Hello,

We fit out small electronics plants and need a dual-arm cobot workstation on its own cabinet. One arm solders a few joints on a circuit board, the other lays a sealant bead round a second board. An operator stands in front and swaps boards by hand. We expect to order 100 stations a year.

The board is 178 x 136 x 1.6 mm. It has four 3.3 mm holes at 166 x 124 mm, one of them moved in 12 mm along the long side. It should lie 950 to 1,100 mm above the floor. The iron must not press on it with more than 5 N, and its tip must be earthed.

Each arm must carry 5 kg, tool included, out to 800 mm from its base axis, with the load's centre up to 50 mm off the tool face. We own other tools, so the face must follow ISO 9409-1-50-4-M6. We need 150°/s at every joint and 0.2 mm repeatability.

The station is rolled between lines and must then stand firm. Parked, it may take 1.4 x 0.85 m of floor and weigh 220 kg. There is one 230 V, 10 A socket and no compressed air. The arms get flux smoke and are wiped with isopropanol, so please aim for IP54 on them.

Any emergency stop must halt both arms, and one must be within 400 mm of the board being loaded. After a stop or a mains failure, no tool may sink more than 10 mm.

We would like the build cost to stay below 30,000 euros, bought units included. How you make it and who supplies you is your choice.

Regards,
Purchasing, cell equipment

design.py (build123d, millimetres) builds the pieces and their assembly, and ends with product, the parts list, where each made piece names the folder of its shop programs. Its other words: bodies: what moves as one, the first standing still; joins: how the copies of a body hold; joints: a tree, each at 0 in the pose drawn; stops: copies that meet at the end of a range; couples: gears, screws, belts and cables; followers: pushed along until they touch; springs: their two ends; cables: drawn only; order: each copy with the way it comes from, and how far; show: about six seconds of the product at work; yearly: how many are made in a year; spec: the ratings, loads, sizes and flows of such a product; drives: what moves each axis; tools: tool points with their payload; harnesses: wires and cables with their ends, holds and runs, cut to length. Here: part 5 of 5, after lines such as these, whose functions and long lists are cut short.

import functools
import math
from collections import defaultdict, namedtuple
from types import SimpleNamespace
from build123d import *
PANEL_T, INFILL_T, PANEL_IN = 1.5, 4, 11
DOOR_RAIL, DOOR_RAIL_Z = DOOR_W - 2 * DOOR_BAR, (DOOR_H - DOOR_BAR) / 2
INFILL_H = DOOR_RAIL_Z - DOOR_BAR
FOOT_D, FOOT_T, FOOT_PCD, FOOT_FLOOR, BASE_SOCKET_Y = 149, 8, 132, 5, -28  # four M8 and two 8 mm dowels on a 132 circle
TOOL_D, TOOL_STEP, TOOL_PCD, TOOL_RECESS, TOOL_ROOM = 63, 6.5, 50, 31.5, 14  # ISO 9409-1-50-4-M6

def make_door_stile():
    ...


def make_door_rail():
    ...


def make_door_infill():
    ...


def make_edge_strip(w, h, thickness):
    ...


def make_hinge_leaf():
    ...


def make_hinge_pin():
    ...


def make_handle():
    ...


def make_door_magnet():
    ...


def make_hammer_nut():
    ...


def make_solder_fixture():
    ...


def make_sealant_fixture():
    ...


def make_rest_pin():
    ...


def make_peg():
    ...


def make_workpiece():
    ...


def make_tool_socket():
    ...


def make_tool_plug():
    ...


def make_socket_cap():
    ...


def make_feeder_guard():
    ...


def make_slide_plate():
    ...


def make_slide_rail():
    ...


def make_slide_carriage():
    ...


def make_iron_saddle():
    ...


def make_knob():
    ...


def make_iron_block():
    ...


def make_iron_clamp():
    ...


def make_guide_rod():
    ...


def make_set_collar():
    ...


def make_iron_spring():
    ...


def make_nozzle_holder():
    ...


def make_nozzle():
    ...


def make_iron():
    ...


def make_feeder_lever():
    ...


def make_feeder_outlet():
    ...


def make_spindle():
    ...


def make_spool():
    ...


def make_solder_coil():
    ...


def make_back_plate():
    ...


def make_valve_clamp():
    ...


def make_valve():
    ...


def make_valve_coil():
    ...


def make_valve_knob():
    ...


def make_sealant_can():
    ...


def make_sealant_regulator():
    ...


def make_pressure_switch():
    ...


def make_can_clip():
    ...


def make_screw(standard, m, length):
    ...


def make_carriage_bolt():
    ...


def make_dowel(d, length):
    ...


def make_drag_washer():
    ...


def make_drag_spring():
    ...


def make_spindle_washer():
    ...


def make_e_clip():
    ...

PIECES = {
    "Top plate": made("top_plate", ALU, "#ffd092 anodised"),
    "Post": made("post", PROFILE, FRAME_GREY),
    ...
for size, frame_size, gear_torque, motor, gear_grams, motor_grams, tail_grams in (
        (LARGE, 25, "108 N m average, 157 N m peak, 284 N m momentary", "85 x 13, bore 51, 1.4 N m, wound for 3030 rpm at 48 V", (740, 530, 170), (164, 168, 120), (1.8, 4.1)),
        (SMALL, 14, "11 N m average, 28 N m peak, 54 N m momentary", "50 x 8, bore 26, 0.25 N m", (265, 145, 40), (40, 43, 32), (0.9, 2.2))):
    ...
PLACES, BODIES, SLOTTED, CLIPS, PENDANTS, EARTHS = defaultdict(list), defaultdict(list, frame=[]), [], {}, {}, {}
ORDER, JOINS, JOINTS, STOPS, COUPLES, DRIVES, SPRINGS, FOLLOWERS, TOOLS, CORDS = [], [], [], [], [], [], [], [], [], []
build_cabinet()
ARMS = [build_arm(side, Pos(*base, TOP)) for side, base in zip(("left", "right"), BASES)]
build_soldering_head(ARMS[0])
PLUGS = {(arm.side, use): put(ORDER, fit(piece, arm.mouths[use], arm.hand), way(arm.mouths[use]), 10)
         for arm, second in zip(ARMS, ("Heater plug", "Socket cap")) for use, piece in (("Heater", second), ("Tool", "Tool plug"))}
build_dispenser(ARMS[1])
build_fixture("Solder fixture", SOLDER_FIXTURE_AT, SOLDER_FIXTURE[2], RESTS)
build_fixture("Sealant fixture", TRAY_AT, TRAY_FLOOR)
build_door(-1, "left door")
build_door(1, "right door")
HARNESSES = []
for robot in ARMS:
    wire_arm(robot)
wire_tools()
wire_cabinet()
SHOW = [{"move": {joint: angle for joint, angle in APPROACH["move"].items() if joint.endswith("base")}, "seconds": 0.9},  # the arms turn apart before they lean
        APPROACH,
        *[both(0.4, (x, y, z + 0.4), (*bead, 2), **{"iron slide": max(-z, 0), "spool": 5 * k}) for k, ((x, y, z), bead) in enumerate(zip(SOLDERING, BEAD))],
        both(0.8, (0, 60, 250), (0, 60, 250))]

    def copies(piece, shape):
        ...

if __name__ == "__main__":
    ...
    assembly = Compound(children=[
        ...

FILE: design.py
        *copies("Feeder outlet", make_feeder_outlet()),  # Feeder outlet
        *copies("Feeder lever", make_feeder_lever()),  # Feeder lever
        *copies("Feeder guard", make_feeder_guard()),  # Feeder guard
        *copies("Sunk screw M3x12", make_screw("ISO10642", 3, 12)),  # Sunk screw M3x12
        *copies("Spindle", make_spindle()),  # Spindle
        *copies("Sunk screw M6x16", make_screw("ISO10642", 6, 16)),  # Sunk screw M6x16
        *copies("Spool", make_spool()),  # Spool
        *copies("Solder coil", make_solder_coil()),  # Solder coil
        *copies("Drag washer", make_drag_washer()),  # Drag washer
        *copies("Drag spring", make_drag_spring()),  # Drag spring
        *copies("Spindle washer", make_spindle_washer()),  # Spindle washer
        *copies("Slide plate", make_slide_plate()),  # Slide plate
        *copies("Iron block", make_iron_block()),  # Iron block
        *copies("Slide rail", make_slide_rail()),  # Slide rail
        *copies("Slide carriage", make_slide_carriage()),  # Slide carriage
        *copies("Cap screw M3x8", make_screw("ISO4762", 3, 8)),  # Cap screw M3x8
        *copies("Iron saddle", make_iron_saddle()),  # Iron saddle
        *copies("Sunk screw M3x6", make_screw("ISO10642", 3, 6)),  # Sunk screw M3x6
        *copies("Sunk screw M3x10", make_screw("ISO10642", 3, 10)),  # Sunk screw M3x10
        *copies("Iron clamp", make_iron_clamp()),  # Iron clamp
        *copies("Iron", make_iron()),  # Iron
        *copies("Guide rod", make_guide_rod()),  # Guide rod
        *copies("Nozzle holder", make_nozzle_holder()),  # Nozzle holder
        *copies("Nozzle", make_nozzle()),  # Nozzle
        *copies("Set screw M4x8", make_screw("ISO4026", 4, 8)),  # Set screw M4x8
        *copies("Set screw M4x5", make_screw("ISO4026", 4, 5)),  # Set screw M4x5
        *copies("Set screw M3x6", make_screw("ISO4026", 3, 6)),  # Set screw M3x6
        *copies("Set collar", make_set_collar()),  # Set collar
        *copies("Set screw M4x4", make_screw("ISO4026", 4, 4)),  # Set screw M4x4
        *copies("Iron spring", make_iron_spring()),  # Iron spring
        *copies("E-clip", make_e_clip()),  # E-clip
        *copies("Carriage bolt", make_carriage_bolt()),  # Carriage bolt
        *copies("Knob", make_knob()),  # Knob
        *copies("Button screw M5x16", make_screw("ISO7380", 5, 16)),  # Button screw M5x16
        *copies("Back plate", make_back_plate()),  # Back plate
        *copies("Valve", make_valve()),  # Valve
        *copies("Valve coil", make_valve_coil()),  # Valve coil
        *copies("Valve knob", make_valve_knob()),  # Valve knob
        *copies("Sealant can", make_sealant_can()),  # Sealant can
        *copies("Sealant regulator", make_sealant_regulator()),  # Sealant regulator
        *copies("Pressure switch", make_pressure_switch()),  # Pressure switch
        *copies("Can clip", make_can_clip()),  # Can clip
        *copies("Valve clamp", make_valve_clamp()),  # Valve clamp
        *copies("Cap screw M4x25", make_screw("ISO4762", 4, 25)),  # Cap screw M4x25
        *copies("Tool plug", make_tool_plug()),  # Tool plug
        *copies("Heater socket", make_tool_socket()),  # Heater socket
        *copies("Heater plug", make_tool_plug()),  # Heater plug
        *copies("Socket cap", make_socket_cap()),  # Socket cap
        *copies("Dowel 4x12", make_dowel(4, 12)),  # Dowel 4x12
        *copies("Dowel 6x16", make_dowel(6, 16)),  # Dowel 6x16
        *copies("Solder fixture", make_solder_fixture()),  # Solder fixture
        *copies("Sunk screw M6x20", make_screw("ISO10642", 6, 20)),  # Sunk screw M6x20
        *copies("Peg", make_peg()),  # Peg
        *copies("Rest pin", make_rest_pin()),  # Rest pin
        *copies("Workpiece", make_workpiece()),  # Workpiece
        *copies("Sealant fixture", make_sealant_fixture()),  # Sealant fixture
        *copies("Hammer nut", make_hammer_nut()),  # Hammer nut
        *copies("Hinge leaf", make_hinge_leaf()),  # Hinge leaf
        *copies("Door stile", make_door_stile()),  # Door stile
        *copies("Door rail", make_door_rail()),  # Door rail
        *copies("Door infill", make_door_infill()),  # Door infill
        *copies("Door edge strip", make_edge_strip(DOOR_RAIL, INFILL_H, INFILL_T)),  # Door edge strip
        *copies("Handle", make_handle()),  # Handle
        *copies("Button screw M6x16", make_screw("ISO7380", 6, 16)),  # Button screw M6x16
        *copies("Door magnet", make_door_magnet()),  # Door magnet
        *copies("Hinge pin", make_hinge_pin()),  # Hinge pin
    ])

product = {
    "name": "Dual-arm soldering and sealant workstation",
    "yearly": 100,
    "pieces": PIECES,
    "bodies": dict(BODIES),
    "joins": JOINS,
    "joints": JOINTS,
    "stops": STOPS,
    "couples": COUPLES,
    "followers": FOLLOWERS,
    "drives": DRIVES,
    "tools": TOOLS,
    "springs": SPRINGS,
    "harnesses": HARNESSES,
    # Supply:
    #   230 V AC, 5.2 A   one inlet, lockable main switch and breaker in the closed mains unit -> a moulded cord to each control box
    #   earth             mains unit -> each box by its cord; on screws of their own -> rear panel -> side panel -> top side rail -> top plate; rail -> door
    # and for each arm:
    #   48 V DC, 10 A     control box (electronic fuse: 12.5 A for 2 s) -> arm cable -> base socket -> base, shoulder, elbow, on two AWG20 wires and two 7 A contacts a pole
    #   48 V DC, 5 A      slow fuse on the elbow's board -> three wrists -> tool board, on two AWG24 wires and two 3 A contacts a pole
    #   48 V DC, 2.1 A    3 A fuse on the tool board -> heater socket (4 A) -> the feeder's temperature control -> iron (100 W)
    #   24 V, 0.6 A       tool board, through a resettable fuse (holds 0.75 A, trips at 1.5 A) -> tool socket (1.5 A) -> solder feeder (0.25 A) or sealant valve (0.33 A)
    #   12 V, 0.6 A       a converter on each drive board: gate drivers and brake solenoid
    #   3.3 V, 0.6 A      a converter on each board: controller, encoder heads, current amplifiers, RS-485
    #   EARTH             the box's earth -> a wire of its own beside the 48 V -> one standoff of each board, and so each housing -> heater socket -> the iron's tip, under 1 ohm
    # Each motor: three half bridges of CSD19537Q3 on its drive board, J3 and three leads. Large: 9 A holding, 16 A peak on an MR30 (15 A, 30 A peak) and AWG16;
    # small: 2.6 A, 6.5 A peak on a Nano-Fit (8 A) and AWG20.
    # Each brake: an AO3400A on the drive board, to which the solenoid is soldered. It pushes the pin clear of the star; without power the spring puts the pin back.
    # Encoders: the optical head (motor) and the magnetic head (output) are soldered under the drive board; data leave on the twisted RS-485 pair,
    # which the control box and the tool board end with 120 ohm each; the tool board also biases it.
    # DO8 and DO9: an AO3400A to ground each, on the tool board, with a flyback diode. Feeder: DO8 feeds, DI8 reports, DO9 switches the iron's heat, and AI2 reads its temperature.
    # Valve: its coil lies between 24 V and DO8; the pressure switch lies between 24 V and DI8, and opens when the can is empty.
    # Stop buttons: each box reads its pendant's and one on the cabinet (left box: rear panel; right box: right panel), on two channels. The crossed stop link takes
    # each box's two outputs to the other's two inputs, so any of the four stops both arms. The stop is of category 1 (IEC 60204-1): the drives halt the arms
    # and lift the tools 15 mm, and after 0.5 s the safety boards cut the 48 V, which drops the pins into standing stars. A tool then sinks 12 mm at most, from 15 mm up.
    # If the mains fail, the buffer in each control box feeds box and arm through the same stop; the clutches slip only when a drive fails.
    # The stop link also tells each box when the other arm is in the space that they share.
    # The fans are inside the control boxes; their 200 W warm the cabinet by about 10 K, and leave through its sheets and the plate's six holes.
    "cables": CORDS,
    "order": ORDER,
    "show": SHOW,
    "spec": {"grams": 187000,
             "volts": 230, "watts": 1200, "mates": [[f"{piece}-{k}", f"PCD {pcd}"] for k in (1, 2) for piece, pcd in (("Tool flange", TOOL_PCD), ("Base foot", FOOT_PCD))]},
}
